Laboratories and technical colleges that test cameras, antennas and motion sensors need to shake, tilt and shift their equipment in a repeatable way. They want a bench-top six-axis hexapod motion platform: a table carried on six powered legs of changing length.

It bolts to an ordinary workbench with M6 screws and runs in a dry indoor room. Two people carry it in. The control cabinet stands beside the bench, is bought separately and runs from one 230 V, 10 A socket. Students work near the machine, so a power cut must leave the load standing in any pose, and a leg that overruns must be stopped before it breaks anything. Users have hand tools and no service department, so routine adjustment must be possible on the standing machine.

This is a middle-priced product. Buyers compare it with other laboratory equipment, so cost matters, but not ahead of smooth, repeatable motion.

| Need | Target or limit |
|---|---|
| Volume | 60 a year |
| Payload | 100 kg, its centre up to 100 mm above the table and 25 mm off the axis |
| Heave, from mid height | ±30 mm |
| Surge and sway | ±50 mm |
| Roll and pitch | ±15° |
| Yaw | ±25° |
| Heave speed, loaded | 200 mm/s |
| Sideways acceleration, loaded | 0.5 g |
| Repeatability at the table | 0.2 mm |
| Height at rest | 430 mm at most |
| Space in plan, plugs included | circle of 800 mm |
| Mass without cabinet | 60 kg at most |
| Payload fixing, to suit existing fixtures | eight M5 on a 320 mm circle |

Travels apply one motion at a time.

## Design

**What one leg must carry**

I start with the load on a leg. With a table of about 14 kg and legs leaning about 30°, a centred payload puts (100 + 14) × 9.81 / 6 / cos 30° = 215 N on each. The off-centre load is what matters. I estimate 650 N on the worst leg standing at the end of any single travel, and 1,260 N in the 0.5 g sway. Both figures are still to be tested, but they set the drive.

Upright legs could not resist sway or yaw, so the legs must lean. I put the lower joints on a 450 mm circle and the upper ones on 200 mm, in pairs 60 mm apart, with the upper pairs between the lower ones. A larger upper circle would steady the table but lengthen the stroke. At 15° of roll a joint 100 mm out rises 26 mm, less than the heave target. At 150 mm it would rise 39 mm, and roll would then set the stroke.

Parked, the joints are 271 mm apart in height and 154 mm in plan, so a leg is √(271² + 154²) = 312 mm long. Mid height puts the table 55 mm above its parked position. Heave of ±30 mm then uses strokes from 22 to 76 mm. I give the legs a working range of 15 to 85 mm, which allows about ±38 mm.

**Keeping the legs short**

A motor in line with its screw is the simplest leg. The motor I need is 124 mm long. Even if it replaced the whole 46 mm belt drive and needed no coupling, the leg would grow to 390 mm and the machine to about 478 mm. The limit is 430 mm. So I fold the motor alongside the barrel, 53.3 mm from the screw, and the machine parks at 391 mm.

The motor is a 150 W servo giving 0.48 N m, with its drive limited to 1.1 N m. Through a 2:1 belt and a 5 mm ball screw at 87% efficiency it gives 0.48 × 2 × 2π × 0.87 / 0.005 = 1,050 N rated and 2,400 N at the limit. At 6,000 rpm the leg runs at 250 mm/s. A 1:1 belt would give only 525 N, less than the 650 N standing load. A sliding screw of the same lead holds itself only below 50% efficiency, where it gives about 600 N at most. The ball screw runs back, so the motor needs a brake: 0.6 × 2 × 2π / 0.005 = 1,500 N, even without friction.

The belt pulls 1.1 N m / 8.6 mm = 128 N at the drive's limit and bears about 135 N, a thin margin: before release the belt's maker must confirm that rating, or the drive's limit must come down. Its pretension is 140 N over both spans, too much to hang on the motor's shaft alone. A small bearing under the motor pulley shares it. That bearing and the motor sit on one steel plate, which slides 0.75 mm each way to set the belt.

A matched pair of angular contact bearings, 10 x 26 x 8, holds the screw in the bearing block. A threaded ring clamps their outer rings. The rod is a 22 mm stainless tube that swallows the screw as it retracts. It runs in a lined bush in the front cap, and four acetal pads on the piston guide its foot. The pads run in tracks in the barrel and stop the nut from turning.

The magnetic switches open at strokes of 12 and 88 mm. Rubber bumpers lie at about -3 and 100 mm. That leaves 15 and 12 mm to stop in; stopping from 250 mm/s in 5 mm takes 0.25² / (2 × 0.005) = 6.3 m/s². The switches are normally closed, so a broken wire also stops the machine.

**Joints that swing far enough**

The legs already lean 30° at rest, and tilting the table adds to that. Plain rod ends run out of swing. At the foot I use a swivel and a level hinge: an eye with two lined bushes on a hard 8 mm pin. The other three freedoms lie at the top, in a cross on needle cups and a second swivel. The upper forks have slim stems so that they pass each other. The cross allows 85° one way and 36° the other, each with less of the other at the extremes.

All twelve swivels use the same bearing as the screws. Each pair has a spacer ground to the length of the housing's web, so the nut can be pulled up tight and the bearings keep their own preload. The upper swivels are the critical joint. In the worst move that I admit, a leg pulls with 1,500 N about 66° off the swivel's axis. The overhang multiplies the side force by about 1.66, so the near bearing sees 1,500 × sin 66° × 1.66 = 2.3 kN. Its static rating is 2.6 kN. The drive could push harder than that, so the controller must limit the force in each pose.

**Making sixty machines**

Sixty machines need 360 of most leg parts. That suits CNC turning and milling from bar, and would not repay casting tools. The barrel is the exception. Its slots and internal tracks run full length, and 360 × 0.191 m is 69 m of profile a year, so I have it extruded in 6063. The belt housing, its cover, the block and the cap are milled 6061. Forks and eyes are 42CrMo4. The cross is case-hardened and ground, because needles run on it.

Both plates are 14 mm mild steel, laser-cut and ground. The swivels' nuts sit in pockets 12 mm deep, which leaves 2 mm of floor. Aluminium plates would save about 23 kg but bend three times as much, and the mass limit leaves room for steel.

The motors and switches stay on the cylinders' bodies, so no power or signal lead reaches the table. Each motor has a power lead and an encoder lead, and each switch a small plug. A slack braid earths the table to the base.

**Putting it together**

The cross joints are pressed together on the bench and go under the table with their seats. Each leg is built up from its bearing block: screw, housing, motor, belt, piston and rod, then cover and barrel. Four long M4 screws tie the clevis, cover, housing and block to the barrel. Each rod yoke is screwed into its rod, turned until its cups line up with the lower pin, and jammed with a nut. The table with its six legs is then lowered onto the eyes, and the pins are pressed in.

A key reaches the belt's clamping screws through two plugged holes in the cover, with the machine standing. A new belt needs more: prop the table, press out the clevis pin and swing the leg out.

**Against the brief**

- Payload: an estimated 650 N standing against 1,050 N rated; to be tested.
- Travels: met by the legs as drawn, whose strokes of 15 to 85 mm give ±38 mm heave for the ±30 mm asked, ±60 mm surge and sway for ±50 mm, ±20° roll and pitch for ±15°, and ±30° yaw for ±25°. Whether the longer legs for the screw brakes keep them is to be checked.
- Heave speed: to be tested. 200 mm/s needs at most 184 mm/s of a leg, where 150 W still gives about 700 N against the estimated 650 N.
- Acceleration: 1,260 N against the 1,500 N a leg that I admit for the swivels' sake, to be tested.
- Repeatability and smooth motion: to be tested. The encoder lies before the belt, so belt and pad play are not measured.
- Height: 391 mm without the screw brakes, for which the legs must grow. The 39 mm left under the limit allow √((271 + 39)² + 154²) − 312 = 34 mm a leg; whether a brake fits into that is to be checked. Mass: about 54 kg without these brakes, which leaves 1 kg a leg for them, also to be checked.
- Plan space: met for the plugs on the machine's own leads. The furthest plug lies about 325 mm from the centre at rest, and about 360 mm with the table shifted by 50 mm, against a radius of 400 mm. Whether the mating plugs and the bends of the cabinet's leads fit into the other 40 mm must still be worked out.
- Payload holes and M6 anchors: met, with eight M5 threads on a 320 mm circle and six 6.6 mm holes.
- Supply: six motors give 900 W at the shaft against 2.3 kW at the socket; peaks to be tested.
- Power cut: missed, since the motors' brakes act through the belts, and a broken belt would release its leg. With the belts whole a standing load stays up: the brakes hold 1,500 N, and standing poses are limited to 1,000 N a leg. A cut in mid-move is to be tested. Before release each screw must get its own power-off brake, which holds 1,500 N at the leg and also drops if the belt breaks under power; how far the leg sinks first is to be tested. At the screw that takes 1,500 × 0.005 / 2π = 1.2 N m. Still to be worked out are the brake's size, its housing and the longer screw end, what tells it that the belt has broken, since the encoder lies before the belt, and whether the longer legs keep their travels and clear each other. The model still lacks these screw brakes and the longer legs that they need.
- Overrun: switches and bumpers are provided; to be tested.
- Adjustment on the standing machine: met for belt tension, with a key through two 6 mm holes and 0.75 mm of slide each way.
- Volume: the processes suit 60 a year. Cost: not costed; a sum for sixty sets is due before release.

Three more weak spots stay open. Some mixtures of leg lengths would bring the cylinders together, so the controller must command poses, never free strokes, and the cabinet must be ordered to do so. It also refuses a few mixed poses with the full load at the edge of its envelope; the brief asks for one motion at a time, but buyers must be told. And the outermost screw recesses under the base leave only 0.9 mm to the rim and just cut into its chamfer, so the base must become slightly larger than 500 mm.

design.py (build123d, millimetres) builds the pieces and their assembly, and ends with product, the parts list, where each made piece names the folder of its shop programs. Its other words: bodies: what moves as one, the first standing still; joins: how the copies of a body hold; joints: a tree, each at 0 in the pose drawn; loops: pins that close a linkage; couples: gears, screws, belts and cables; cables: drawn only; order: each copy with the way it comes from, and how far; show: about six seconds of the product at work; carries: the load of its use; yearly: how many are made in a year; spec: the ratings, loads, sizes and flows of such a product; drives: what moves each axis; tools: tool points with their payload; unit: two parts of one bought reducer or screw; tolerances: datums, sizes and fits that matter, by piece. Part 1 of 2:

FILE: design.py
"""Six-axis hexapod motion platform: six folded servo cylinders between two round plates."""

import math

from build123d import *


# ---- Plates and joint circles
PLATE = 14
PLATE_EDGE = 1
BASE_D = 500
TOP_D = 400
HEIGHT = 391  # parked
LOWER_CIRCLE = 450
UPPER_CIRCLE = 200
PAIR = 60  # between the two seats of a pair
PAIRS = (0, 120, 240)  # the lower pairs; the upper ones lie between them
ANCHOR_D = 6.6  # for M6
ANCHOR_ANGLE = 35  # to each side of a pair
PAYLOAD_CIRCLE = 320
PAYLOAD_HOLES = 8
LEAD_IN = 0.5
EDGE = 0.3
CENTRE_HOLE = 1.8  # deep, 60 degrees, in the ends of slim turned pieces
SLIP = 0.04  # clearance of pilots and running fits, taken off the shaft
TIGHT = 0.02  # interference of pins that are pressed in
GRIP = 0.045  # drawn cups and wrapped bushes are so much over their seats until they are pressed in

# ---- Earth screws, each on a spot face that is left bare: the lug lies between two washers, under a spring washer
EARTH_SCREW = 5
EARTH_SCREW_L = 10
EARTH_THREAD = 8.5
EARTH_PAD_D = 12
EARTH_PAD_DEPTH = 0.3
EARTH_WASHER = (10, 5.3, 1)  # ISO 7089: outside, bore, height
EARTH_SPRING = (11, 5.3, 1.2)  # DIN 6796, pressed flat from 1.55 high at 5 N m
BASE_EARTHS = [(-70, -30), (-160, 60)]  # for the braid to the top, and for the cabinet's earth lead
TOP_EARTH = (8, 25)
LUG_W = 8.5
LUG_H = 1.7
LUG_PALM = 5.5  # flat so far from the screw
LUG_END = 15.75  # from the screw
LUG_TUBE = (4.8, 3.1, 7)  # outside, bore, length
BRAID_D = 3
BRAID_CLIP = (10, 1.2, 14.5)  # a P-clip at each end: wide, thick, long
BRAID_CLIP_AT = (30, 9.5)  # its screw, from the earth screw: along the braid, and aside
BRAID_CLIP_H = 2.6  # over both legs

# ---- ISO 4762 screws: head diameter, hexagon key, pitch, clearance hole, counterbore
HEAD = {3: 5.5, 4: 7, 5: 8.5}
KEY = {2.5: 1.3, 3: 2.5, 4: 3, 5: 4}
PITCH = {3: 0.5, 4: 0.7, 5: 0.8}
CLEAR = {3: 3.4, 4: 4.3, 5: 5.5}
SINK = {4: 7.4, 5: 9.5}  # narrow, since they lie close to the cap's sides and the base's rim
FINE = 1  # pitch of all fine threads but the seat cover's
RELIEF = 1.5  # width of their run-out grooves
RELIEF_DEPTH = 0.7

# ---- Angular contact bearings, in matched pairs: clamped back to back, they have a light preload
SWIVEL_BORE = 10  # 7000A, in the seats
SWIVEL_D = 26
SWIVEL_W = 8
SWIVEL_RING_D = 14.6
WEB_BORE = 22  # the seat's web meets the outer rings only
COLLAR_D = 13.6  # collar and spacer meet the inner rings only
BEARING_BORE, BEARING_D, BEARING_W, INNER_RING_D, SHOULDER_BORE = SWIVEL_BORE, SWIVEL_D, SWIVEL_W, SWIVEL_RING_D, WEB_BORE  # the same 7000A, under the screws
SWIVEL_NUT = (16, 5)  # ISO 4035: across flats, height
LOCK_NUT = (13, 6.8, 9.2)  # ISO 10511: across flats, hexagon, over the nylon ring

# ---- Seats
FLANGE_D = 48
FLANGE_H = 10
UPPER_FLANGE_H = 6  # its screws go in past the yoke
BOSS_D = 30
SEAT_H = 32
SEAT_PCD = 39
SEAT_SCREW = 5
SEAT_SCREW_L = 16
UPPER_SCREW_L = 12
SEAT_PILOT_D = 30
SEAT_PILOT_H = 5  # the far bearing reaches to its end
SEAT_RECESS = 5.3  # in the plates
NUT_ROOM_D = 21  # in the plates
NUT_ROOM = 12
SEAT_SINK = 5.5  # for the heads under the base
SEAT_THREAD = 27
SEAT_PITCH = 0.75
SEAT_COVER_H = 4
SPANNER_PCD = 20
SPANNER_D = 3
SPANNER_DEPTH = 2.5
COVER_BORE = 14
STACK_TOP = SEAT_H - SEAT_COVER_H  # where the bearings end, over the base
UPPER_SEAT_H = 24  # the upper seats open downward, need no cover and end with their bearings
WEB_H, UPPER_WEB_H = (top + SEAT_PILOT_H - 2 * SWIVEL_W for top in (STACK_TOP, UPPER_SEAT_H))  # each spacer is ground to its seat's web, so that the nut is pulled up tight, to 20 N m
SPACER_BORE = 10.1
SHANK_FILLET = 0.3
SHANK_THREAD = 6.5  # past the bearings and through the nut

# ---- Lower joint: an eye that swivels in its seat, pinned in a clevis
PIN_H = 46  # over the base
PIN_D = 8  # hard and ground; pressed into both ears, so that it turns only in the eye's lined bushes
PIN_PLAY = 0.02  # f7 in the bushes
PIN_TIP_D = 7  # in the far ear: it passes the bushes untouched
PIN_SEAT_L = 7.5  # in the near ear
PIN_GROOVE_D = 6.7  # DIN 471 for 7 mm
PIN_HEAD_D = 11
PIN_HEAD_H = 1.5
EYE_D = 16
EYE_W = 14
NECK_D = 11
NECK_END = 15  # from the pin
NECK_R = 1
EYE_CONE = [(11, 7.5), (NECK_D / 2, 11.5)]  # the head tapers to the neck: radius, depth
BUSH_D = 10
BUSH_L = 7.5
BUSH_FLANGE_D = 15
BUSH_FLANGE_H = 1
BUSH_CHAMFER = BUSH_FLANGE_H  # at both mouths of the eye: it clears the bend under the flange
CLEVIS_GAP = EYE_W + 2 * BUSH_FLANGE_H + 0.1
CLEVIS_SPAN = 32
CLEVIS_W = 43
CLEVIS_Z = 12  # from the pin to the clevis's plate
CLEVIS_H = 7
CLEVIS_PILOT_D = 20
CLEVIS_PILOT_H = 1.5
CLEVIS_RECESS = 1.8
CLIP_H = 0.8
CLIP_GROOVE_D = 7.6  # DIN 471 for 8 mm
CLIP_GROOVE_W = 0.9
CLIP_LAND = 1.5
CLIP_PLAY = 0.1

# ---- Cylinder: z runs up the leg from the lower pin, x toward the motor
SIDE = 45
CORNER = 2
TIE_PITCH = 36
SCREW = 4  # all of the cylinder's screws but the block's
BLOCK_SCREW = 3
COVER_H = 8
HOUSING_H = 38
HOUSING_END = 76.5
BLOCK_H = 14
BARREL_L = 191
CAP_H = 11
COVER_Z = CLEVIS_Z + CLEVIS_H
HOUSING_Z = COVER_Z + COVER_H
BLOCK_Z = HOUSING_Z + HOUSING_H
BARREL_Z = BLOCK_Z + BLOCK_H
CAP_Z = BARREL_Z + BARREL_L

# ---- Inside the belt housing
MOTOR_X = 53.3  # set by the belt's length
ROOM_R = (19.75, 12.5)  # round the screw's pulley and the motor's; two of the ties lie in grooves of the wall between them
ROOM_H = 29
COVER_SPIGOT_H = 1.5
COVER_SPIGOT_PLAY = 0.1
COVER_POCKET = (18, 4)  # for the pulley's nut: diameter, depth
COVER_SCREWS = [(58, -17), (58, 17)]
COVER_SINK = 4.4
COVER_THREAD = 10
KEY_HOLE_D = 6  # in the cover, under each tension screw
KEY_HOLE_WALL = 2.5
KEY_HOLE_SINK = (10, 1.5)  # its plug lies flush: diameter, depth
HOLE_PLUG = (8.5, 7)  # head, fingers
BEARING_SUNK = 3  # the lower bearing is the pilot between block and housing
BLOCK_SEAT = 2 * BEARING_W - BEARING_SUNK
RING_NUT_THREAD = BEARING_D + FINE  # tapped in the bearing's recess; the ring nut clamps the outer rings against the block's shoulder, whatever their width; 15 N m
RING_NUT_H = HOUSING_H - ROOM_H - BEARING_SUNK
RING_NUT_NOSE_D = 25
RING_NUT_NOSE_H = 2
RING_NUT_CROWN = 2  # it stands out under the thread, slotted for the key
RING_NUT_SLOT = 3.5
RING_NUT_TAPPED = 5.5
BLOCK_SCREWS = [(0, -16.5), (0, 16.5)]
BLOCK_THREAD = 8.5
MOTOR_PLATE_H = 6
MOTOR_PLATE_R = 3.5
MOTOR_PLATE_PLAY = 0.5
TENSION = 0.75  # the motor plate slides so far each way
CLAMP_SINK_D = 9
PULLEY_PASS_D = 22
POST_W = 14  # the plate's post hangs down inside the belt's loop, and its foot holds a bearing under the pulley
PILOT_DEPTH = 6.5

# ---- Barrel profile
BORE = 32
BARREL_R = 3
SLOT_X = 6  # C-slots for 4 mm cylinder switches, on three faces
SLOT_MOUTH = 3
SLOT_D = 4.3
SLOT_DEPTH = 2.6
FLUTE_X = 13
FLUTE_R = 0.8
TRACK_W = 6.2  # four tracks for the guide pads
TRACK_R = 18.2
SPIGOT_D = 33
SPIGOT_H = 5
BARREL_THREAD = 15
PORT_D = 8
PORT_Z = 96  # from the barrel's foot: the barrel breathes here, and takes grease with the plug out
PLUG_THREAD = 5
PLUG_L = 4
PLUG_HEAD_D = 7.6
PLUG_HEAD_H = 2  # it seats in a counterbore of this depth

# ---- Front cap
CAP_BOSS_D = 32
CAP_BOSS_H = 1.5
CAP_NOSE_D = 31.4
CAP_NOSE_L = 15
CAP_SINK = 4.4
ROD_BUSH_D = 25
ROD_BUSH_L = 15
WIPER_D = 28
WIPER_H = 4
WIPER_SUNK = 5  # so that the rod's nut can dip into the cap
WIPER_GRIP = 0.1  # on the radius: in its seat, and twice that on the rod

# ---- Screw, piston and rod
STROKE = 85  # from parked; the bumpers lie 3 below and 15 above
READY = 15  # work starts at this stroke; below it a leg only creeps, at 25 mm/s, to park and to rise
SCREW_D = 12
SCREW_LEAD = 5
SCREW_L = 167
SCREW_END_D = 8  # under the pulley and under the tip bush
SCREW_JOURNAL_L = 25  # the standard 10 h6 fixed end of a 12 mm screw: it carries both bearings, centres the spacer and ends short of the pulley
DRIVE_THREAD = 10.5  # M8 x 1, past the pulley: one lock nut clamps pulley, spacer and inner rings, to 10 N m
DRIVE_SOCKET = 4  # a key holds the screw against its nut
PULLEY_SPACER_H = 10
KEY_W = 2  # DIN 6885
KEY_L = 10
KEY_SUNK = 1.2
KEYWAY = 1
NUT_D = 24
NUT_L = 33
NUT_NOSE_L = 10
PISTON_THREAD = 20
PISTON_D = 31.2
PISTON_L = 64
PISTON_BORE_L = 34
GREASE_D = 3
GREASE_Z = 46  # between nut and rod; it lies under the barrel's port at a stroke of 40
LOCK_Z = (39, 53)  # set screws on the nut's thread and on the rod's
LOCK_L = 5
PAD_W = 6
PAD_L = 30
PAD_H = 4
PAD_PLAY = 0.06
PAD_FLOOR = 14  # from the axis
PAD_Z = 19
PAD_ANGLES = (45, 135, 225, 315)
MAGNET_D = 31
MAGNET_BORE = 25
MAGNET_H = 4
MAGNET_SEAT_D = 24.9
MAGNET_GROOVE = MAGNET_H + 0.2
STOP_COLLAR = 3  # over the magnet's groove: its face takes the whole of the upper bumper
MAGNET_Z = PISTON_L - STOP_COLLAR - MAGNET_GROOVE
MAGNET_SPLIT = 0.4  # between its halves
BUMPER_D = 29
BUMPER_BORE = 23
BUMPER_H = 4
BUMPER_SUNK = 2
TIP_D = 14.6
TIP_BORE = 8.1
TIP_L = 10
ROD_D = 22
ROD_BORE = 15
ROD_L = 144
ROD_TAIL = 14
ROD_THREAD = 16
ROD_THREAD_L = 20
ROD_FLATS = 20
ROD_FLATS_L = 4
ROD_NUT = (22, 5)  # across flats, height: the yoke is turned until its cups are in line with the lower pin, and this nut jams it, at 30 N m

# ---- Upper joint: a cross between the rod's yoke and a yoke that swivels in its seat
CROSS_H = 46  # under the top
CROSS_LEAN = 85  # degrees each way from straight, with up to 30 of tilt
CROSS_TILT = 36  # with up to 75 of lean
EAR_D = 16
STEM_W = 10  # the ears stand on slim stems
STEM_R = 6.5
FORK_GAP = 18
FORK_SPAN = 32.4  # the cups lie flush outside, and stand out inside to centre the thrust washers
FORK_R = 5.5
ROD_THROAT = 19
ROD_STEM = 14.5  # from the cross to where the stems widen
ROD_YOKE_W = 17
ROD_YOKE_H = 22
STUD_L = 23
SWIVEL_THROAT = 14
SWIVEL_STEM = 12
SWIVEL_YOKE_W = 16
SWIVEL_YOKE_H = 21.5
CROSS_W = 15.6
TRUNNION_D = 8  # in a sway of 0.5 g the pin bends by 2 minutes of arc at its cups
CROSS_BORE = 8.01  # G6: the pin slides through the hub, and is tight in the block on both sides of it
CROSS_L = 30
CUP_D = 12  # BK0808
CUP_L = 8
CUP_DEPTH = 7.4
CUP_SEAT = 11.98  # H6 on this size is the cup's 12 N6
CROSS_D = CUP_SEAT - SLIP
THRUST_WASHER_D = 16  # lined side to the block: 9 MPa in a sway of 0.5 g, and it bears 60
THRUST_WASHER_BORE = 12.1
THRUST_WASHER_H = 1
THRUST_W = FORK_GAP - 2 * THRUST_WASHER_H - SLIP
THRUST_H = 16
THRUST_PIN_HOLE = TRUNNION_D - TIGHT

# ---- Servo motor, 40 mm frame
MOTOR_W = 40
MOTOR_FLANGE_H = 5
MOTOR_PCD = 46
MOTOR_PILOT_D = 30
MOTOR_PILOT_H = 2.5
MOTOR_NOTCH = 12.3  # two corners are notched for the flange screws, and all four of the end cap for its own
MOTOR_EDGE = 1.2
MOTOR_CORNER_R = 3.5
BRAKE_Z = 58
ENCODER_Z = 78
END_CAP_Z = 96
END_SCREW_PCD = 45
MOTOR_L = 124
SHAFT_D = 8
SHAFT_L = 25
SHAFT_FLAT = 3.5
OUTLET = (10, 22, 23)  # cable outlets: high, wide, long
OUTLET_R = 3
OUTLET_ARCH = 8  # the corners of its upper end
POWER_OUTLET_Z = 34
SLEEVE = (6.4, 4.6, 4)  # where a lead leaves its outlet: wide, narrow, long
ROTOR = [(21, 10, 50), (30, 64, 68), (26, 98, 99.5)]  # magnets, brake disc, code disc: diameter, from, to
POWER_PLUG_AT = (126, 0, 64)
POWER_PLUG = (22, 9, 9)
POWER_TAILS = 6  # the cores fan out of the sheath so far behind the plug
ENCODER_PLUG_AT = (116, 55, 105)
ENCODER_PLUG = (43, 14, 14)
SWITCH_D = 4
SWITCH_L = 24
SWITCH_TRIPS = (READY - 3, STROKE + 3)  # strokes, 15 and 12 before the bumpers; from full speed the drive stops a leg within 5
SWITCH_REACH = 3.5  # the magnet gives 8 mT at a switch, which opens within this of its middle; the side lobes stay near 1 mT
SWITCH_CORE_D = 0.9
SWITCH_LEAD_OUT = 12  # from the barrel's face to the plugs
SWITCH_PLUG_Z = (227, 217)
SWITCH_PLUG = (4, 4, 3)

# ---- HTD 3M belt drive, 2 to 1
# The belt pulls 56 N at rated torque and 128 N at the drive's limit, and bears 135 N. Each span is set to 70 N (it sounds 440 Hz), so that none goes slack.
# Of the 140 N on the pulley its own bearing takes 75 N and the motor's shaft 65 N, which bears 78 N
BELT_PITCH = 3
BELT_TEETH = 63
BELT_W = 15
BELT_BACK = 0.8
BELT_LAND = 0.38
BELT_TOOTH = [(0.35, 1.15), (0.65, 0.94), (0.88, 0.55), (1.1, 0)]  # half a tooth: along the belt, depth
SCREW_TEETH = 36
MOTOR_TEETH = 18
GROOVE_W = 2
GROOVE_DEPTH = 1.3
PULLEY_Z = 35.5  # where the teeth begin
PULLEY_FACE = 16.3
SCREW_FLANGE_D = 38  # one flange on each pulley, on opposite sides, so that the belt slides on unforced
MOTOR_FLANGE_D = 20
PULLEY_FLANGE_H = 1.2
HUB_D = 16
HUB_L = 6
PULLEY_BEARING_D = 11  # 685, sealed; its outer ring floats in the foot
PULLEY_BEARING_BORE = 5
PULLEY_BEARING_W = 5
PULLEY_RING_D = 6.9
JOURNAL_D = PULLEY_BEARING_BORE + 0.005  # k5
JOURNAL_COLLAR = (6.5, 0.7)  # it meets the inner ring only: diameter, height
JOURNAL_PLUG_D = SHAFT_D + 0.035  # h6 on this size, in the pulley's H7 bore
JOURNAL_PLUG_L = 4.2  # pressed flush into the pulley's bore, short of the motor's shaft

# ---- Ratings
MOTOR_TORQUE = (0.48, 1.1)  # N m: rated, and the limit that is set in the drive
BRAKE_TORQUE = 0.6  # N m: it holds a leg at 1500 N without the help of friction
MOTOR_RPM = 6000
EFFICIENCY = 0.87
# With its centre up to 100 over the top and 25 off the axis, the payload puts 650 N at most on a leg in any one travel, and 1260 N in a sway of 0.5 g.
# Mixed poses within the travels and strokes would reach 1450 N, which the brake still holds; the controller admits them up to 1000 N, under the rated 1050 N
PAYLOAD_KG = 100
MID = 55  # the top's working height over its parked one; the travels below count from there, one at a time
HEAVE = 38
SHIFT = 60
TILT = 20
YAW = 30

LOW = (Align.CENTER, Align.CENTER, Align.MIN)
HIGH = (Align.CENTER, Align.CENTER, Align.MAX)
UP = Vector(0, 0, 1)


def polar(radius, angle, z=0):
    return Vector(radius * math.cos(math.radians(angle)), radius * math.sin(math.radians(angle)), z)


def seat_at(circle, angle, hand, z):
    """One seat of the pair at that angle; its holes line up with the pair."""
    return Rot(0, 0, angle) * Pos(math.sqrt(circle**2 - PAIR**2) / 2, hand * PAIR / 2, z)


# ---- The six legs: each stands on a seat of one pair and leans toward the next pair
HANDS = [(angle, hand) for angle in PAIRS for hand in (-1, 1)]
LOWER_SEATS = [seat_at(LOWER_CIRCLE, angle, hand, PLATE) for angle, hand in HANDS]
UPPER_SEATS = [seat_at(UPPER_CIRCLE, angle + 60 * hand, -hand, HEIGHT - PLATE) * Rot(180, 0, 0) for angle, hand in HANDS]
PINS = [seat.position + UP * PIN_H for seat in LOWER_SEATS]
CROSSES = [seat.position - UP * CROSS_H for seat in UPPER_SEATS]
LEGS = [Plane(a, x_dir=(b - a).cross(UP) * hand, z_dir=b - a) for a, b, (_, hand) in zip(PINS, CROSSES, HANDS)]
FEET = [Plane(a, x_dir=leg.x_dir, z_dir=UP) for a, leg in zip(PINS, LEGS)]
HEADS = [Plane(b, x_dir=leg.x_dir, z_dir=UP) for b, leg in zip(CROSSES, LEGS)]
LEG_L = (CROSSES[0] - PINS[0]).length
LEG_LEAN = LEGS[0].z_dir.get_angle(UP)

# ---- Places along a leg
SCREW_Z = BLOCK_Z - BEARING_SUNK + 2 * BEARING_W  # the screw's shoulder
MOTOR_PLATE_Z = BLOCK_Z - MOTOR_PLATE_H
PULLEY_BEARING_Z = PULLEY_Z - JOURNAL_COLLAR[1] - PULLEY_BEARING_W
SPACER_Z = SCREW_Z - 2 * BEARING_W - PULLEY_SPACER_H
PULLEY_NUT_Z = PULLEY_Z - PULLEY_FLANGE_H
KEY_Z = SPACER_Z - LEAD_IN - KEY_L / 2
ROD_END_Z = LEG_L - ROD_YOKE_H - RELIEF - ROD_NUT[1]
PISTON_Z = ROD_END_Z - ROD_L + ROD_TAIL - PISTON_L
SWITCH_Z = [PISTON_Z + MAGNET_Z + MAGNET_H / 2 + trip + way * SWITCH_REACH - SWITCH_L / 2 for trip, way in zip(SWITCH_TRIPS, (-1, 1))]  # their lower ends

# ---- Hole patterns
SEAT_HOLES = [(p.X, p.Y) for p in (polar(SEAT_PCD / 2, angle) for angle in range(0, 360, 90))]
SPANNER_HOLES = [(p.X, p.Y) for p in (polar(SPANNER_PCD / 2, angle) for angle in range(45, 360, 90))]
ANCHORS = [(p.X, p.Y) for p in (polar(LOWER_CIRCLE / 2, angle + hand * ANCHOR_ANGLE) for angle, hand in HANDS)]
PAYLOAD_POINTS = [(p.X, p.Y) for p in (polar(PAYLOAD_CIRCLE / 2, 360 * k / PAYLOAD_HOLES) for k in range(PAYLOAD_HOLES))]
TIES = [(x * TIE_PITCH / 2, y * TIE_PITCH / 2) for x, y in ((1, 1), (-1, 1), (-1, -1), (1, -1))]
MOTOR_HOLES = [(p.X, p.Y) for p in (polar(MOTOR_PCD / 2, angle) for angle in (135, 315))]
CLAMP_HOLES = [(x, -y) for x, y in MOTOR_HOLES]
EARTH_PADS = [Plane((*TOP_EARTH, HEIGHT - PLATE + EARTH_PAD_DEPTH), x_dir=(0, -1, 0), z_dir=-UP), *[Plane((*point, PLATE - EARTH_PAD_DEPTH), x_dir=(0, 1, 0)) for point in BASE_EARTHS]]
BRAID_PADS = EARTH_PADS[:2]
TOP_CLIP, BASE_CLIP = (tuple(pad.from_local_coords(BRAID_CLIP_AT))[:2] for pad in BRAID_PADS)


def holes_under(seats):
    return [(p.X, p.Y) for p in ((seat * Pos(hole)).position for seat in seats for hole in SEAT_HOLES)]


# ---- Sketches and outlines that several pieces share
def half_section(points):
    """Half of a turned section, from points (radius, z); a third number rounds that corner."""
    with BuildSketch(Plane.XZ) as sketch:
        Polygon(*[point[:2] for point in points], align=None)
        for r, z, radius in (point for point in points if len(point) == 3):
            fillet(sketch.vertices().sort_by_distance((r, z, 0))[0], radius)
    return sketch.sketch


def ring_section(outside, bore, height, edge=EDGE):
    r, b = outside / 2, bore / 2
    return half_section([(b + edge, 0), (r - edge, 0), (r, edge), (r, height - edge), (r - edge, height), (b + edge, height), (b, height - edge), (b, edge)])


def tapped(size, depth):
    """A blind tapped hole, drilled three pitches deeper than its thread."""
    core, end = (size - PITCH[size]) / 2, depth + 3 * PITCH[size]
    with BuildPart(mode=Mode.PRIVATE) as hole:
        revolve(half_section([(0, 0), (size / 2, 0), (size / 2, -depth), (core, -depth), (core, -end), (0, -end)]), Axis.Z)
    return hole.part


def recess(diameter, depth, lead_in=LEAD_IN):
    """A round seat with its lead-in."""
    Hole(diameter / 2, depth)
    Cone(diameter / 2, diameter / 2 + lead_in, lead_in, align=HIGH, mode=Mode.SUBTRACT)


def rims(part, radius, z):
    """The round edges of that radius at that height."""
    return [edge for edge in part.edges().filter_by(GeomType.CIRCLE) if abs(edge.radius - radius) < 1e-3 and abs(edge.arc_center.Z - z) < 1e-3]


def square_outline(side=SIDE):
    with BuildSketch() as sketch:
        Rectangle(side, side)
        chamfer(sketch.vertices(), CORNER)
    return sketch.sketch


def housing_outline():
    with BuildSketch() as sketch:
        with Locations((-SIDE / 2, 0)):
            Rectangle(SIDE / 2 + HOUSING_END, SIDE, align=(Align.MIN, Align.CENTER))
        chamfer(sketch.vertices().group_by(Axis.X)[0], CORNER)
        chamfer(sketch.vertices().group_by(Axis.X)[-1], LEAD_IN)
    return sketch.sketch


def belt_outline(large, small):
    """Two circles, about the screw and the motor, and their tangents."""
    angle = math.degrees(math.acos((large - small) / MOTOR_X))
    a, b = polar(large, angle), polar(small, angle) + Vector(MOTOR_X, 0)
    with BuildSketch() as sketch:
        with BuildLine():
            Line(a, b)
            ThreePointArc(b, (MOTOR_X + small, 0), (b.X, -b.Y))
            Line((b.X, -b.Y), (a.X, -a.Y))
            ThreePointArc((a.X, -a.Y), (-large, 0), a)
        make_face()
    return sketch.sketch


def room_outline(play=0):
    return belt_outline(*[radius - play for radius in ROOM_R])


def ear_outline(width, length):
    """A round end about the origin, and straight flanks that run along +y."""
    with BuildSketch() as sketch:
        Circle(width / 2)
        Rectangle(width, length, align=(Align.CENTER, Align.MIN))
    return sketch.sketch


def centre_hole(end):
    return [(CENTRE_HOLE * math.tan(math.radians(30)), end), (0, end - CENTRE_HOLE)]


def shank_outline(shoulder, plate):
    """A swivel's shank from its collar on: journal, run-out and M10 x 1 thread, as (radius, distance); the seat's plate lies so far off."""
    r, thread = SWIVEL_BORE / 2, plate + SEAT_PILOT_H
    root, end = r - RELIEF_DEPTH, thread + SHANK_THREAD
    return [(COLLAR_D / 2, shoulder), (r, shoulder, SHANK_FILLET), (r, thread - RELIEF), (root, thread - RELIEF), (root, thread), (r, thread), (r, end - RELIEF_DEPTH), (root, end), *centre_hole(end)]


# ---- Plates
def make_base():
    hole, clip_hole = tapped(EARTH_SCREW, EARTH_THREAD), tapped(SCREW, EARTH_THREAD)
    with BuildPart() as base:
        Cylinder(BASE_D / 2, PLATE, align=LOW)
        chamfer(base.edges().filter_by(GeomType.CIRCLE), PLATE_EDGE)
        with Locations(*ANCHORS):
            Hole(ANCHOR_D / 2)
        with Locations(*LOWER_SEATS):
            recess(SEAT_PILOT_D, SEAT_RECESS)
            Hole(NUT_ROOM_D / 2, NUT_ROOM)
        with Locations((0, 0, PLATE)), Locations(*BASE_EARTHS):
            Hole(EARTH_PAD_D / 2, EARTH_PAD_DEPTH)
            add(hole, mode=Mode.SUBTRACT)
        with Locations((*BASE_CLIP, PLATE)):
            add(clip_hole, mode=Mode.SUBTRACT)
        with Locations(*[Location((x, y, 0), (180, 0, 0)) for x, y in holes_under(LOWER_SEATS)]):
            CounterBoreHole(CLEAR[SEAT_SCREW] / 2, SINK[SEAT_SCREW] / 2, SEAT_SINK)
    return base.part


def make_top():
    hole, clip_hole = tapped(EARTH_SCREW, EARTH_THREAD), tapped(SCREW, EARTH_THREAD)
    with BuildPart() as top:
        Cylinder(TOP_D / 2, PLATE, align=LOW)
        chamfer(top.edges().filter_by(GeomType.CIRCLE), PLATE_EDGE)
        with Locations(*PAYLOAD_POINTS, *holes_under(UPPER_SEATS)):
            Hole(SEAT_SCREW / 2)  # M5
        with Locations(*[Pos(0, 0, PLATE - HEIGHT) * seat for seat in UPPER_SEATS]):
            recess(SEAT_PILOT_D, SEAT_RECESS)
            Hole(NUT_ROOM_D / 2, NUT_ROOM)
        with Locations(Location((*TOP_EARTH, 0), (180, 0, 0))):
            Hole(EARTH_PAD_D / 2, EARTH_PAD_DEPTH)
            add(hole, mode=Mode.SUBTRACT)
        with Locations(Location((*TOP_CLIP, 0), (180, 0, 0))):
            add(clip_hole, mode=Mode.SUBTRACT)
    return top.part


# ---- Seats
def seat_outlines(covered):
    """The turned outlines of a seat, each from its own end: the boss, the pilot, the near bore and the far one."""
    pilot, flange, boss, r, web, c = (SEAT_PILOT_D - SLIP) / 2, FLANGE_D / 2, BOSS_D / 2, SWIVEL_D / 2, WEB_BORE / 2, LEAD_IN
    top, rim, floor, mouth = UPPER_SEAT_H, UPPER_FLANGE_H, UPPER_SEAT_H - SWIVEL_W, [(r + c, UPPER_SEAT_H), (r, UPPER_SEAT_H - c)]
    if covered:
        top, rim, floor, thread, step, run_out = SEAT_H, FLANGE_H, STACK_TOP - SWIVEL_W, SEAT_THREAD / 2, STACK_TOP - c, STACK_TOP - c + RELIEF
        mouth = [(thread + 0.2, top), (thread, top - 0.2), (thread, run_out), (thread + 0.2, run_out), (thread + 0.2, step), (thread - SEAT_PITCH / 2, step), (r, step - c)]
    return ([(boss - c, top), (boss, top - c), (boss, rim), (flange - c, rim), (flange, rim - c)],
            [(pilot - c, -SEAT_PILOT_H), (pilot, c - SEAT_PILOT_H), (pilot, 0), (flange - c, 0), (flange, c)],
            [*mouth, (r, floor), (web, floor)],
            [(r + c, -SEAT_PILOT_H), (r, c - SEAT_PILOT_H), (r, SWIVEL_W - SEAT_PILOT_H), (web, SWIVEL_W - SEAT_PILOT_H)])


def seat(hole, covered):
    boss, pilot, near, far = seat_outlines(covered)
    with BuildPart() as body:
        revolve(half_section(pilot + boss[::-1] + near + far[::-1]), Axis.Z)
        with Locations(*SEAT_HOLES):
            Hole(hole / 2)
    return body.part


def make_lower_seat():
    return seat(SEAT_SCREW, covered=True)  # tapped M5: the screws come up through the base


def make_upper_seat():
    return seat(CLEAR[SEAT_SCREW], covered=False)


def make_seat_spacer():
    with BuildPart() as spacer:
        revolve(ring_section(COLLAR_D, SPACER_BORE, WEB_H), Axis.Z)
    return spacer.part


def make_upper_spacer():
    with BuildPart() as spacer:
        revolve(ring_section(COLLAR_D, SPACER_BORE, UPPER_WEB_H), Axis.Z)
    return spacer.part


def make_seat_cover():
    with BuildPart() as cover:
        Cylinder(SEAT_THREAD / 2, SEAT_COVER_H, align=LOW)  # M27 x 0.75
        chamfer(cover.edges().filter_by(GeomType.CIRCLE), LEAD_IN)
        Hole(COVER_BORE / 2)
        Cylinder(WEB_BORE / 2, LEAD_IN, align=LOW, mode=Mode.SUBTRACT)  # clears the inner ring
        with Locations((0, 0, SEAT_COVER_H)), Locations(*SPANNER_HOLES):
            Hole(SPANNER_D / 2, SPANNER_DEPTH)
    return cover.part


# ---- Lower joint
def make_swivel_eye():
    neck = [(*EYE_CONE[1], NECK_R), (NECK_D / 2, NECK_END, NECK_R), (COLLAR_D / 2, NECK_END)]
    outline = [(0, -EYE_D), (EYE_CONE[0][0], -EYE_D), EYE_CONE[0], *neck, *shank_outline(PIN_H - STACK_TOP, PIN_H)]
    with BuildPart() as eye:
        extrude(Plane.YZ * Rot(0, 0, 180) * ear_outline(EYE_D, 2 * PIN_H), EYE_W / 2, both=True)
        revolve(half_section([(r, -z, *radius) for r, z, *radius in outline]), Axis.Z, mode=Mode.INTERSECT)
        with Locations(Plane.YZ.offset(EYE_W / 2), Plane.ZY.offset(EYE_W / 2)):
            recess(BUSH_D, EYE_W, BUSH_CHAMFER)
    return eye.part


def make_clevis():
    with BuildPart() as clevis:
        extrude(Plane.YZ * ear_outline(EYE_D, CLEVIS_Z), CLEVIS_SPAN / 2, both=True)
        Box(CLEVIS_GAP, 2 * EYE_D, 2 * CLEVIS_Z, mode=Mode.SUBTRACT)
        with Locations(Plane.YZ.offset(CLEVIS_SPAN / 2)):
            recess(PIN_D, CLEVIS_SPAN / 2)
            Hole(PIN_TIP_D / 2, CLEVIS_SPAN)
        extrude(Pos(0, 0, CLEVIS_Z) * square_outline(CLEVIS_W), CLEVIS_H)
        with Locations((0, 0, COVER_Z)):
            Cylinder((CLEVIS_PILOT_D - SLIP) / 2, CLEVIS_PILOT_H, align=LOW)
        chamfer(clevis.edges().sort_by(Axis.Z)[-1], LEAD_IN)
        with Locations(*TIES):
            Hole(CLEAR[SCREW] / 2)
    return clevis.part


def pin_steps():
    """The clevis pin's ground steps from its head on, as (diameter, from, to): the near ear's seat, the journal, the far ear's seat."""
    tip, end = (CLEVIS_SPAN + CLEVIS_GAP) / 2, CLEVIS_SPAN + CLIP_PLAY + CLIP_GROOVE_W + CLIP_LAND
    return [(PIN_D + TIGHT, 0, PIN_SEAT_L), (PIN_D - PIN_PLAY, PIN_SEAT_L, tip - EDGE), (PIN_TIP_D + TIGHT, tip - EDGE, end)]


def make_clevis_pin():
    head, end = PIN_HEAD_D / 2, pin_steps()[-1][2]
    steps = [(diameter / 2, z) for diameter, *ends in pin_steps() for z in ends]
    with BuildPart() as pin:
        revolve(half_section([(0, -PIN_HEAD_H), (head, -PIN_HEAD_H), (head, 0), *steps, *centre_hole(end)]), Axis.Z)
        chamfer(rims(pin, head, -PIN_HEAD_H) + rims(pin, *steps[-1]), LEAD_IN)
        chamfer(rims(pin, *steps[3]), EDGE)
        with BuildSketch(Plane.XY.offset(CLEVIS_SPAN + CLIP_PLAY)):
            Circle(PIN_D)
            Circle(PIN_GROOVE_D / 2, mode=Mode.SUBTRACT)
        extrude(amount=CLIP_GROOVE_W, mode=Mode.SUBTRACT)
    return pin.part


# ---- Belt housing
def make_housing_cover():
    with BuildPart() as cover:
        extrude(housing_outline(), COVER_H)
        extrude(Pos(0, 0, COVER_H) * room_outline(COVER_SPIGOT_PLAY), COVER_SPIGOT_H, dir=UP)
        chamfer(cover.edges().group_by(Axis.Z)[-1], LEAD_IN)
        with Locations(*TIES):
            Hole(CLEAR[SCREW] / 2)
        with Locations((0, 0, COVER_H + COVER_SPIGOT_H)):
            Hole(COVER_POCKET[0] / 2, COVER_SPIGOT_H + COVER_POCKET[1])
            with Locations((MOTOR_X, 0)), Locations(*CLAMP_HOLES):
                CounterBoreHole(KEY_HOLE_D / 2, SINK[SCREW] / 2, COVER_SPIGOT_H + COVER_H - KEY_HOLE_WALL - KEY_HOLE_SINK[1])
        with Locations((MOTOR_X, 0)), Locations(*CLAMP_HOLES):
            Cylinder(KEY_HOLE_SINK[0] / 2, KEY_HOLE_SINK[1], align=LOW, mode=Mode.SUBTRACT)
        with Locations(Rot(180, 0, 0)):
            recess(CLEVIS_PILOT_D, CLEVIS_RECESS)
            with Locations(*COVER_SCREWS):
                CounterBoreHole(CLEAR[SCREW] / 2, SINK[SCREW] / 2, COVER_SINK)
    return cover.part


def motor_pocket():
    with BuildSketch() as sketch:
        with Locations((MOTOR_X, 0)):
            RectangleRounded(MOTOR_W + 2 * TENSION + MOTOR_PLATE_PLAY, MOTOR_W + MOTOR_PLATE_PLAY, MOTOR_PLATE_R)
    return sketch.sketch


def pulley_passage():
    """The motor's pulley and the plate's post go through here."""
    outline = Pos(MOTOR_X, 0) * Rot(0, 0, 90) * ear_outline(PULLEY_PASS_D, (MOTOR_W + MOTOR_PLATE_PLAY) / 2 + TENSION)
    with BuildSketch() as sketch:
        add(outline)
        fillet(sketch.vertices().group_by(Axis.X)[0], MOTOR_PLATE_R)
    return sketch.sketch


def tension_slots():
    with BuildSketch() as sketch:
        with Locations((MOTOR_X, 0)), Locations(*CLAMP_HOLES):
            SlotCenterToCenter(2 * TENSION, CLEAR[SCREW])
    return sketch.sketch


def make_belt_housing():
    with BuildPart() as housing:
        extrude(housing_outline(), HOUSING_H)
        extrude(room_outline(), ROOM_H, dir=UP, mode=Mode.SUBTRACT)
        extrude(Pos(0, 0, HOUSING_H) * motor_pocket(), -MOTOR_PLATE_H, mode=Mode.SUBTRACT)
        with Locations((0, 0, HOUSING_H)):
            recess(BEARING_D, HOUSING_H - ROOM_H)
        with Locations((0, 0, ROOM_H)):
            Cylinder(RING_NUT_THREAD / 2, RING_NUT_TAPPED, align=LOW, mode=Mode.SUBTRACT)  # M27 x 1
        extrude(pulley_passage(), HOUSING_H, dir=UP, mode=Mode.SUBTRACT)
        with Locations((MOTOR_X, 0)), Locations(*CLAMP_HOLES):  # the key reaches the plate's screws from below
            Cylinder(CLAMP_SINK_D / 2, ROOM_H, align=LOW, mode=Mode.SUBTRACT)
        extrude(tension_slots(), HOUSING_H, mode=Mode.SUBTRACT)
        with Locations(*TIES):
            Hole(CLEAR[SCREW] / 2)
        with Locations(*BLOCK_SCREWS):
            Hole(CLEAR[BLOCK_SCREW] / 2)
        hole = tapped(SCREW, COVER_THREAD)
        with Locations(Rot(180, 0, 0)), Locations(*COVER_SCREWS):
            add(hole, mode=Mode.SUBTRACT)
    return housing.part


def ring_nut_outline():
    r, nose, c, shoulder = RING_NUT_THREAD / 2, RING_NUT_NOSE_D / 2, RELIEF_DEPTH, RING_NUT_H - RING_NUT_NOSE_H
    return [(nose, RING_NUT_H), (nose, shoulder), (r - c, shoulder), (r, shoulder - c), (r, c), (r - c, 0), (r - c, -RING_NUT_CROWN)]


def ring_nut_slot(angle):
    with BuildSketch() as sketch:
        SlotCenterToCenter(RING_NUT_THREAD + 2, RING_NUT_SLOT, rotation=angle)
    return sketch.sketch


def make_ring_nut():
    with BuildPart() as nut:
        revolve(half_section([*ring_nut_outline(), (SHOULDER_BORE / 2, -RING_NUT_CROWN), (SHOULDER_BORE / 2, RING_NUT_H)]), Axis.Z)
        for angle in (0, 90):
            extrude(ring_nut_slot(angle), -RING_NUT_CROWN, mode=Mode.SUBTRACT)
    return nut.part


def make_pulley_spacer():
    with BuildPart() as spacer:
        revolve(ring_section(COLLAR_D, SPACER_BORE, PULLEY_SPACER_H), Axis.Z)
    return spacer.part


def motor_plate_outline():
    with BuildSketch() as sketch:
        RectangleRounded(MOTOR_W, MOTOR_W, MOTOR_PLATE_R)
    return sketch.sketch


def post_outline():
    return Rot(0, 0, 90) * ear_outline(POST_W, MOTOR_W / 2)


def make_motor_plate():
    """It carries the motor and the pulley's bearing in line, and slides with both to tension the belt."""
    foot = PULLEY_BEARING_Z - MOTOR_PLATE_Z
    with BuildPart() as plate:
        extrude(motor_plate_outline(), MOTOR_PLATE_H)
        extrude(post_outline(), foot, dir=UP)
        with Locations((0, 0, MOTOR_PLATE_H)):
            recess(MOTOR_PILOT_D, PILOT_DEPTH)  # pilot of a 40 mm servo frame
            CounterBoreHole(PULLEY_BEARING_D / 2, PULLEY_PASS_D / 2, MOTOR_PLATE_H - foot - PULLEY_BEARING_W)
        with Locations((0, 0, foot + PULLEY_BEARING_W)):
            Cone(PULLEY_BEARING_D / 2, PULLEY_BEARING_D / 2 + EDGE, EDGE, align=HIGH, mode=Mode.SUBTRACT)
        with Locations(*MOTOR_HOLES, *CLAMP_HOLES):
            Hole(SCREW / 2)  # M4
    return plate.part


def journal_outline():
    """From the bearing's end to the plug's; the pulley's face lies at z = 0."""
    r, (collar, high), plug = JOURNAL_D / 2, JOURNAL_COLLAR, JOURNAL_PLUG_D / 2
    end = -high - PULLEY_BEARING_W
    return [(r - EDGE, end), (r, end + EDGE), (r, -high), (collar / 2, -high), (collar / 2, 0), (plug, 0), (plug, JOURNAL_PLUG_L - EDGE), (plug - EDGE, JOURNAL_PLUG_L)]


def make_pulley_journal():
    outline = journal_outline()
    with BuildPart() as journal:
        revolve(half_section([(0, outline[0][1]), *outline, (0, JOURNAL_PLUG_L)]), Axis.Z)
    return journal.part


# ---- Cylinder
def make_bearing_block():
    top, hole = BLOCK_H + SPIGOT_H, tapped(BLOCK_SCREW, BLOCK_THREAD)
    with BuildPart() as block:
        extrude(square_outline(), BLOCK_H)
        Cylinder((SPIGOT_D - SLIP) / 2, top, align=LOW)
        chamfer(block.edges().sort_by(Axis.Z)[-1], LEAD_IN)
        Hole(SHOULDER_BORE / 2)
        with Locations((0, 0, top)):
            Hole(BUMPER_D / 2, BUMPER_SUNK)
        with Locations(*TIES):
            Hole(CLEAR[SCREW] / 2)
        with Locations(Rot(180, 0, 0)):
            recess(BEARING_D, BLOCK_SEAT)
            with Locations(*BLOCK_SCREWS):
                add(hole, mode=Mode.SUBTRACT)
    return block.part


def barrel_section():
    """The extrusion: flutes on four faces, switch slots on three, and tracks for the guide pads in the bore."""
    with BuildSketch() as section:
        RectangleRounded(SIDE, SIDE, BARREL_R)
        with PolarLocations(SIDE / 2, 4), Locations((0, -FLUTE_X), (0, FLUTE_X)):
            Circle(FLUTE_R, mode=Mode.SUBTRACT)
        with PolarLocations(SIDE / 2 - SLOT_DEPTH, 3, 180, 270), Locations((0, -SLOT_X), (0, SLOT_X)):
            Circle(SLOT_D / 2, mode=Mode.SUBTRACT)
            Rectangle(SLOT_D, SLOT_MOUTH, align=(Align.MIN, Align.CENTER), mode=Mode.SUBTRACT)
        Circle(BORE / 2, mode=Mode.SUBTRACT)
        for angle in PAD_ANGLES[:2]:
            RectangleRounded(2 * TRACK_R, TRACK_W, 0.4, rotation=angle, mode=Mode.SUBTRACT)
    return section.sketch


def make_barrel():
    hole = tapped(SCREW, BARREL_THREAD)
    with BuildPart() as barrel:
        extrude(barrel_section(), BARREL_L)
        with Locations(Pos(0, 0, BARREL_L), Rot(180, 0, 0)):
            recess(SPIGOT_D, SPIGOT_H + LEAD_IN)
            with Locations(*TIES):
                add(hole, mode=Mode.SUBTRACT)
        with Locations(Location((0, SIDE / 2, PORT_Z), (-90, 0, 0))):
            CounterBoreHole(PLUG_THREAD / 2, PORT_D / 2, PLUG_HEAD_H, SIDE / 2)  # M5
    return barrel.part


def make_front_cap():
    top = CAP_H + CAP_BOSS_H
    with BuildPart() as cap:
        extrude(square_outline(), CAP_H)
        Cylinder(CAP_BOSS_D / 2, top, align=LOW)
        Cylinder((SPIGOT_D - SLIP) / 2, SPIGOT_H, align=HIGH)
        Cylinder(CAP_NOSE_D / 2, CAP_NOSE_L, align=HIGH)
        chamfer(rims(cap, CAP_BOSS_D / 2, top) + rims(cap, (SPIGOT_D - SLIP) / 2, -SPIGOT_H), LEAD_IN)
        Hole(BUMPER_BORE / 2)
        with Locations((0, 0, top)):
            recess(WIPER_D, WIPER_SUNK + WIPER_H)
        with Locations(Location((0, 0, -CAP_NOSE_L), (180, 0, 0))):
            Hole(BUMPER_D / 2, BUMPER_SUNK)
        with Locations(Location((0, 0, BUMPER_SUNK - CAP_NOSE_L), (180, 0, 0))):
            recess(ROD_BUSH_D, ROD_BUSH_L)
        with Locations((0, 0, CAP_H)), Locations(*TIES):
            CounterBoreHole(CLEAR[SCREW] / 2, SINK[SCREW] / 2, CAP_SINK)
    return cap.part


def make_bumper():
    with BuildPart() as bumper:
        Cylinder(BUMPER_D / 2, BUMPER_H, align=LOW)
        Hole(BUMPER_BORE / 2)
    return bumper.part


# ---- Piston and rod
def pad_outline(play=0):
    with BuildSketch() as sketch:
        SlotOverall(PAD_L + play, PAD_W + play, rotation=90)
    return sketch.sketch


def pad_plane(angle):
    return Plane(polar(PAD_FLOOR, angle, PAD_Z), x_dir=polar(1, angle + 90), z_dir=polar(1, angle))


def make_piston():
    r, neck, bore, thread, c = PISTON_D / 2, MAGNET_SEAT_D / 2, NUT_D / 2, PISTON_THREAD / 2, LEAD_IN
    collar = MAGNET_Z + MAGNET_GROOVE
    outline = [(bore + c, 0), (r - c, 0), (r, c), (r, MAGNET_Z), (neck, MAGNET_Z), (neck, collar), (r, collar), (r, PISTON_L - c), (r - c, PISTON_L),
               (thread, PISTON_L), (thread, PISTON_BORE_L), (bore, PISTON_BORE_L), (bore, c)]
    with BuildPart() as piston:
        revolve(half_section(outline), Axis.Z)
        for angle in PAD_ANGLES:
            extrude(pad_plane(angle) * pad_outline(PAD_PLAY), PAD_H, mode=Mode.SUBTRACT)
        with Locations(Location((0, r, GREASE_Z), (-90, 0, 0))):
            Hole(GREASE_D / 2, r)
        with Locations(*[Location((r, 0, z), (0, 90, 0)) for z in LOCK_Z]):
            Hole(SCREW / 2, r)  # M4
    return piston.part


def make_guide_pad():
    with BuildPart() as pad:
        extrude(pad_outline(), PAD_H)
        chamfer(pad.edges().group_by(Axis.Z)[-1], LEAD_IN)
    return pad.part


def make_tip_bush():
    with BuildPart() as bush:
        revolve(ring_section(TIP_D, TIP_BORE, TIP_L, LEAD_IN), Axis.Z)
    return bush.part


def make_rod():
    r, tail, thread, bore = (ROD_D - SLIP) / 2, PISTON_THREAD / 2, ROD_THREAD / 2, ROD_BORE / 2
    root, run_out = tail - RELIEF_DEPTH, ROD_TAIL - RELIEF
    outside = [(root, 0), (tail, RELIEF_DEPTH), (tail, run_out), (root, run_out), (root, ROD_TAIL), (r, ROD_TAIL), (r, ROD_L - LEAD_IN), (r - LEAD_IN, ROD_L)]
    inside = [(thread + 0.2, ROD_L), (thread, ROD_L - 0.2), (thread, ROD_L - ROD_THREAD_L), (bore, ROD_L - ROD_THREAD_L), (bore, LEAD_IN), (bore + LEAD_IN, 0)]
    with BuildPart() as rod:
        revolve(half_section(outside + inside), Axis.Z)
        with Locations((0, 0, ROD_L)), PolarLocations(ROD_FLATS / 2, 2):
            Box(ROD_D, ROD_D, ROD_FLATS_L, align=(Align.MIN, Align.CENTER, Align.MAX), mode=Mode.SUBTRACT)
    return rod.part


# ---- Upper joint
def fork_gap(throat):
    """The room between two ears, from the throat on past their round ends."""
    with BuildSketch() as sketch:
        with Locations((0, throat)):
            RectangleRounded(FORK_GAP, throat + EAR_D, FORK_R, align=(Align.CENTER, Align.MAX))
    return sketch.sketch


def yoke_outline(stem_end, width, length):
    """A yoke from the side: a round ear on a slim stem, which widens toward the shank."""
    ear, stem, wide = EAR_D / 2, STEM_W / 2, width / 2
    stem_start = math.sqrt((ear + STEM_R) ** 2 - (stem + STEM_R) ** 2)
    blend = Vector(stem + STEM_R, stem_start).normalized() * ear
    flare_end = stem_end + math.sqrt(STEM_R**2 - (stem + STEM_R - wide) ** 2)
    with BuildSketch() as sketch:
        with BuildLine():
            ThreePointArc((-blend.X, blend.Y), (0, -ear), blend)
            for hand in (-1, 1):
                RadiusArc((hand * blend.X, blend.Y), (hand * stem, stem_start), hand * STEM_R)
                Line((hand * stem, stem_start), (hand * stem, stem_end))
                RadiusArc((hand * stem, stem_end), (hand * wide, flare_end), hand * STEM_R)
                Line((hand * wide, flare_end), (hand * wide, length))
            Line((-wide, length), (wide, length))
        make_face()
    return sketch.sketch


def fork(side, height, throat, shank):
    """A yoke: two ears for needle cups on the x axis, and a turned shank along +z."""
    with BuildPart() as yoke:
        extrude(Plane.YZ * side, FORK_SPAN / 2, both=True)
        split(bisect_by=Plane.XY.offset(height), keep=Keep.BOTTOM)
        extrude(Plane.XZ * fork_gap(throat), EAR_D, both=True, mode=Mode.SUBTRACT)
        with Locations(Plane.YZ.offset(FORK_SPAN / 2), Plane.ZY.offset(FORK_SPAN / 2)):
            recess(CUP_SEAT, FORK_SPAN / 2)
        revolve(half_section(shank), Axis.Z)
    return yoke.part

def make_rod_yoke():
    r, start, end = ROD_THREAD / 2, ROD_YOKE_H + RELIEF, ROD_YOKE_H + STUD_L
    root = r - RELIEF_DEPTH
    return fork(yoke_outline(ROD_STEM, ROD_YOKE_W, end), ROD_YOKE_H, ROD_THROAT, [(0, ROD_YOKE_H), (root, ROD_YOKE_H), (root, start), (r, start), (r, end - RELIEF_DEPTH), (root, end), (0, end)])


def make_swivel_yoke():
    shank = [(0, SWIVEL_YOKE_H), (COLLAR_D / 2, SWIVEL_YOKE_H), *shank_outline(CROSS_H - UPPER_SEAT_H, CROSS_H)]
    return fork(yoke_outline(SWIVEL_STEM, SWIVEL_YOKE_W, CROSS_H), SWIVEL_YOKE_H, SWIVEL_THROAT, shank)


def make_cross():
    """Two trunnions and a hub slim enough to pass a cup's seat; a ground pin makes the other two arms."""
    r, hub, c = TRUNNION_D / 2, CROSS_D / 2, LEAD_IN
    half = [(0, CROSS_L / 2), (r - c, CROSS_L / 2), (r, CROSS_L / 2 - c), (r, CROSS_W / 2), (hub - c, CROSS_W / 2), (hub, CROSS_W / 2 - c)]
    with BuildPart() as cross:
        revolve(half_section(half + [(x, -z) for x, z in half[::-1]]), Axis.Z)
        with Locations(Plane.XZ):
            Hole(CROSS_BORE / 2)
        with Locations(Plane.XZ.offset(hub), Plane.ZX.offset(hub)):
            Cone(CROSS_BORE / 2, CROSS_BORE / 2 + EDGE, EDGE, align=HIGH, mode=Mode.SUBTRACT)
    return cross.part


def make_thrust_block():
    """It is bonded on the cross's hub and grips the pin close to its cups; its ground faces run on the thrust washers."""
    with BuildPart() as block:
        Box(THRUST_W, THRUST_W, THRUST_H)
        chamfer(block.edges().filter_by(Plane.XY), EDGE)
        with Locations(Plane.YZ.offset(THRUST_W / 2)):
            recess(CUP_D, THRUST_W)
        with Locations(Plane.ZX.offset(THRUST_W / 2)):
            recess(THRUST_PIN_HOLE, THRUST_W)
    return block.part


# ---- Bought: fasteners and bearings
def hex_socket(key, z):
    with BuildSketch(Plane.XY.offset(z)) as sketch:
        RegularPolygon(key / 2, 6, major_radius=False)
    return sketch.sketch


def make_cap_screw(size, length):
    with BuildPart() as screw:
        Cylinder(HEAD[size] / 2, size, align=LOW)
        Cylinder(size / 2, length, align=HIGH)
        ends = screw.edges().filter_by(GeomType.CIRCLE).sort_by(Axis.Z)
        chamfer([ends[0], ends[-1]], 0.1 * size)
        extrude(hex_socket(KEY[size], size), -0.55 * size, mode=Mode.SUBTRACT)
    return screw.part


def make_set_screw(size, length):
    with BuildPart() as screw:
        Cylinder(size / 2, length, align=HIGH)
        chamfer(screw.edges().sort_by(Axis.Z)[0], 0.1 * size)
        extrude(hex_socket(size / 2, 0), -0.4 * length, mode=Mode.SUBTRACT)
    return screw.part


def make_nut(size, flats, height):
    with BuildPart() as nut:
        extrude(hex_socket(flats, 0), height)
        revolve(half_section([(size / 2, 0), (0.48 * flats, 0), (0.6 * flats, 0.25 * height), (0.6 * flats, 0.75 * height), (0.48 * flats, height), (size / 2, height)]), Axis.Z, mode=Mode.INTERSECT)
    return nut.part


def make_lock_nut():
    size, (flats, hexagon, height) = SCREW_END_D, LOCK_NUT
    body = make_nut(size, flats, hexagon)
    with BuildPart() as nut:
        add(body)
        revolve(half_section([(size / 2, hexagon), (0.47 * flats, hexagon), (0.47 * flats, height - 0.8), (0.4 * flats, height), (size / 2, height)]), Axis.Z)
    return nut.part


def make_circlip(groove):
    r = groove / 2
    with BuildPart() as clip:
        with BuildSketch():
            with Locations((0, 0.3)):
                Circle(r + 1.2)
            with Locations((0, -r - 0.4)):
                RectangleRounded(6.6, 4, 0.8)  # the lugs
            Circle(r, mode=Mode.SUBTRACT)
            Rectangle(1.8, 2 * groove, align=(Align.CENTER, Align.MAX), mode=Mode.SUBTRACT)
            with Locations((-2.1, -r - 1.2), (2.1, -r - 1.2)):
                Circle(0.6, mode=Mode.SUBTRACT)
        extrude(amount=CLIP_H)
    return clip.part


def make_breather_plug():
    with BuildPart() as plug:
        Cylinder(PLUG_HEAD_D / 2, PLUG_HEAD_H, align=LOW)
        Cylinder(PLUG_THREAD / 2, PLUG_L, align=HIGH)
        ends = plug.edges().filter_by(GeomType.CIRCLE).sort_by(Axis.Z)
        chamfer([ends[0], ends[-1]], EDGE)
        extrude(hex_socket(KEY[SCREW], PLUG_HEAD_H), -PLUG_HEAD_H - 1, mode=Mode.SUBTRACT)
    return plug.part


def make_hole_plug():
    """Four barbed fingers snap in behind the wall."""
    (head, deep), high, r, barb = HOLE_PLUG, KEY_HOLE_SINK[1], KEY_HOLE_D / 2 - 0.05, KEY_HOLE_WALL + 0.05
    with BuildPart() as plug:
        revolve(half_section([(0, high), (head / 2 - LEAD_IN, high), (head / 2, high - LEAD_IN), (head / 2, 0), (r, 0), (r, -barb), (r + 0.4, -barb - 0.4), (r - 0.5, -deep), (r - 1, -deep), (r - 1, 0), (0, 0)]), Axis.Z)
        with Locations((0, 0, -LEAD_IN)), PolarLocations(r, 4):
            Box(r, 1.2, deep, align=HIGH, mode=Mode.SUBTRACT)
    return plug.part


def make_earth_lug():
    """Its palm lies on z = 0, and the braid leaves along +x."""
    tube, bore, long = LUG_TUBE
    with BuildPart() as lug:
        extrude(Rot(0, 0, -90) * ear_outline(LUG_W, LUG_PALM), LUG_H)
        Hole(EARTH_WASHER[1] / 2)
        with BuildSketch(Plane.YZ.offset(LUG_PALM)), Locations((0, LUG_H / 2)):
            RectangleRounded(LUG_W, LUG_H, 0.3)
        with BuildSketch(Plane.YZ.offset(LUG_END - long)), Locations((0, tube / 2)):
            RectangleRounded(tube, tube, 0.45 * tube)
        loft()
        extrude(lug.faces().sort_by(Axis.X)[-1], long)
        with Locations(Plane.YZ.offset(LUG_END)), Locations((0, tube / 2)):
            Hole(bore / 2, long)
    return lug.part


def make_braid_clip():
    """Its screw stands at the origin, and the braid runs along x."""
    (wide, thick, long), aside = BRAID_CLIP, BRAID_CLIP_AT[1]
    with BuildPart() as clip:
        with BuildSketch(Plane.YZ), Locations((-aside, 0)):
            Rectangle(long, BRAID_CLIP_H, align=(Align.MIN, Align.MIN))
            with Locations((0, BRAID_D / 2 + thick)):
                Circle(BRAID_D / 2 + thick)
                Circle(BRAID_D / 2, mode=Mode.SUBTRACT)
        extrude(amount=wide / 2, both=True)
        fillet(clip.edges().filter_by(Axis.Z).group_by(Axis.Y)[-1], 0.4 * wide)
        Hole(CLEAR[SCREW] / 2)
    return clip.part


def make_ring(outside, bore, height, edge=EDGE):
    with BuildPart() as ring:
        revolve(ring_section(outside, bore, height, edge), Axis.Z)
    return ring.part


def make_outer_ring(outside, shoulder, inner_ring, w):
    """With its balls and seals, which stand back from the faces."""
    r, land, lip = outside / 2, shoulder / 2 - 0.5, inner_ring / 2 + 0.03
    with BuildPart() as ring:
        revolve(half_section([(lip, 0.4), (land, 0.4), (land, 0), (r - 0.3, 0), (r, 0.3), (r, w - 0.3), (r - 0.3, w), (land, w), (land, w - 0.4), (lip, w - 0.4)]), Axis.Z)
    return ring.part


def make_eye_bush():
    with BuildPart() as bush:
        Cylinder((BUSH_D + GRIP) / 2, BUSH_L - BUSH_FLANGE_H, align=HIGH)
        chamfer(bush.edges().sort_by(Axis.Z)[0], 0.3)
        Cylinder(BUSH_FLANGE_D / 2, BUSH_FLANGE_H, align=LOW)
        Hole(PIN_D / 2)
    return bush.part


def make_needle_cup():
    with BuildPart() as cup:
        Cylinder((CUP_SEAT + GRIP) / 2, CUP_L, align=LOW)
        chamfer(cup.edges().filter_by(GeomType.CIRCLE), 0.3)
        with Locations((0, 0, CUP_L)):
            Hole(TRUNNION_D / 2 + 0.015, CUP_DEPTH)
    return cup.part


def make_cross_pin():
    with BuildPart() as pin:
        Cylinder(TRUNNION_D / 2, CROSS_L, align=LOW)
        chamfer(pin.edges().filter_by(GeomType.CIRCLE), 0.4)
    return pin.part


def make_magnet_half():
    with BuildPart() as half:
        revolve(ring_section(MAGNET_D, MAGNET_BORE, MAGNET_H), Axis.Z)
        split(bisect_by=Plane.ZX.offset(MAGNET_SPLIT / 2))
    return half.part


def make_wiper():
    r, lip = WIPER_D / 2 + WIPER_GRIP, (ROD_D - SLIP) / 2 - 2 * WIPER_GRIP
    with BuildPart() as wiper:
        revolve(half_section([(lip + 0.6, 0), (r - 0.3, 0), (r, 0.3), (r, WIPER_H), (r - 1, WIPER_H), (r - 1.5, WIPER_H - 1), (lip + 0.9, WIPER_H), (lip, WIPER_H), (lip + 0.6, WIPER_H / 2)]), Axis.Z)
    return wiper.part


# ---- Bought: ball screw and belt drive
KEY_SEAT = Plane((SCREW_END_D / 2 - KEY_SUNK, 0, KEY_Z - SCREW_Z), x_dir=UP, z_dir=(1, 0, 0))


def key_outline():
    with BuildSketch() as sketch:
        SlotOverall(KEY_L, KEY_W)
    return sketch.sketch


def make_key():
    with BuildPart() as key:
        extrude(key_outline(), KEY_W)
        chamfer(key.faces().sort_by(Axis.Z)[0].edges() + key.faces().sort_by(Axis.Z)[-1].edges(), 0.2)
    return key.part


def make_ball_screw():
    """The shoulder for the bearings lies at z = 0."""
    r, journal, stub, c = SCREW_D / 2, BEARING_BORE / 2, SCREW_END_D / 2, LEAD_IN
    groove, end = SCREW_L + TIP_L + CLIP_PLAY, PULLEY_NUT_Z - DRIVE_THREAD - SCREW_Z
    tip = groove + CLIP_GROOVE_W + CLIP_LAND
    outline = [(0, end), (stub - c, end), (stub, end + c), (stub, -SCREW_JOURNAL_L), (journal - c, -SCREW_JOURNAL_L), (journal, c - SCREW_JOURNAL_L), (journal, 0),
               (r, 0), (r, SCREW_L), (stub, SCREW_L), (stub, groove),
               (CLIP_GROOVE_D / 2, groove), (CLIP_GROOVE_D / 2, groove + CLIP_GROOVE_W), (stub, groove + CLIP_GROOVE_W), (stub, tip - c), (stub - c, tip), (0, tip)]
    with BuildPart() as screw:
        revolve(half_section(outline), Axis.Z)
        extrude(KEY_SEAT * key_outline(), KEY_W, mode=Mode.SUBTRACT)
        extrude(hex_socket(DRIVE_SOCKET, end), DRIVE_SOCKET, mode=Mode.SUBTRACT)
    return screw.part


def make_ball_nut():
    """A round nut; its M20 x 1 nose begins at z = 0."""
    with BuildPart() as nut:
        Cylinder((NUT_D - SLIP) / 2, NUT_L, align=HIGH)
        Cylinder(PISTON_THREAD / 2, NUT_NOSE_L, align=LOW)
        chamfer(rims(nut, (NUT_D - SLIP) / 2, 0) + rims(nut, PISTON_THREAD / 2, NUT_NOSE_L), LEAD_IN)
        Hole(SCREW_D / 2 + 0.03)
        with Locations((0, 0, -NUT_L)), PolarLocations((NUT_D + SCREW_D) / 4, 2):
            Hole(SPANNER_D / 2, SPANNER_DEPTH)
    return nut.part


def pitch_radius(teeth):
    return teeth * BELT_PITCH / (2 * math.pi)
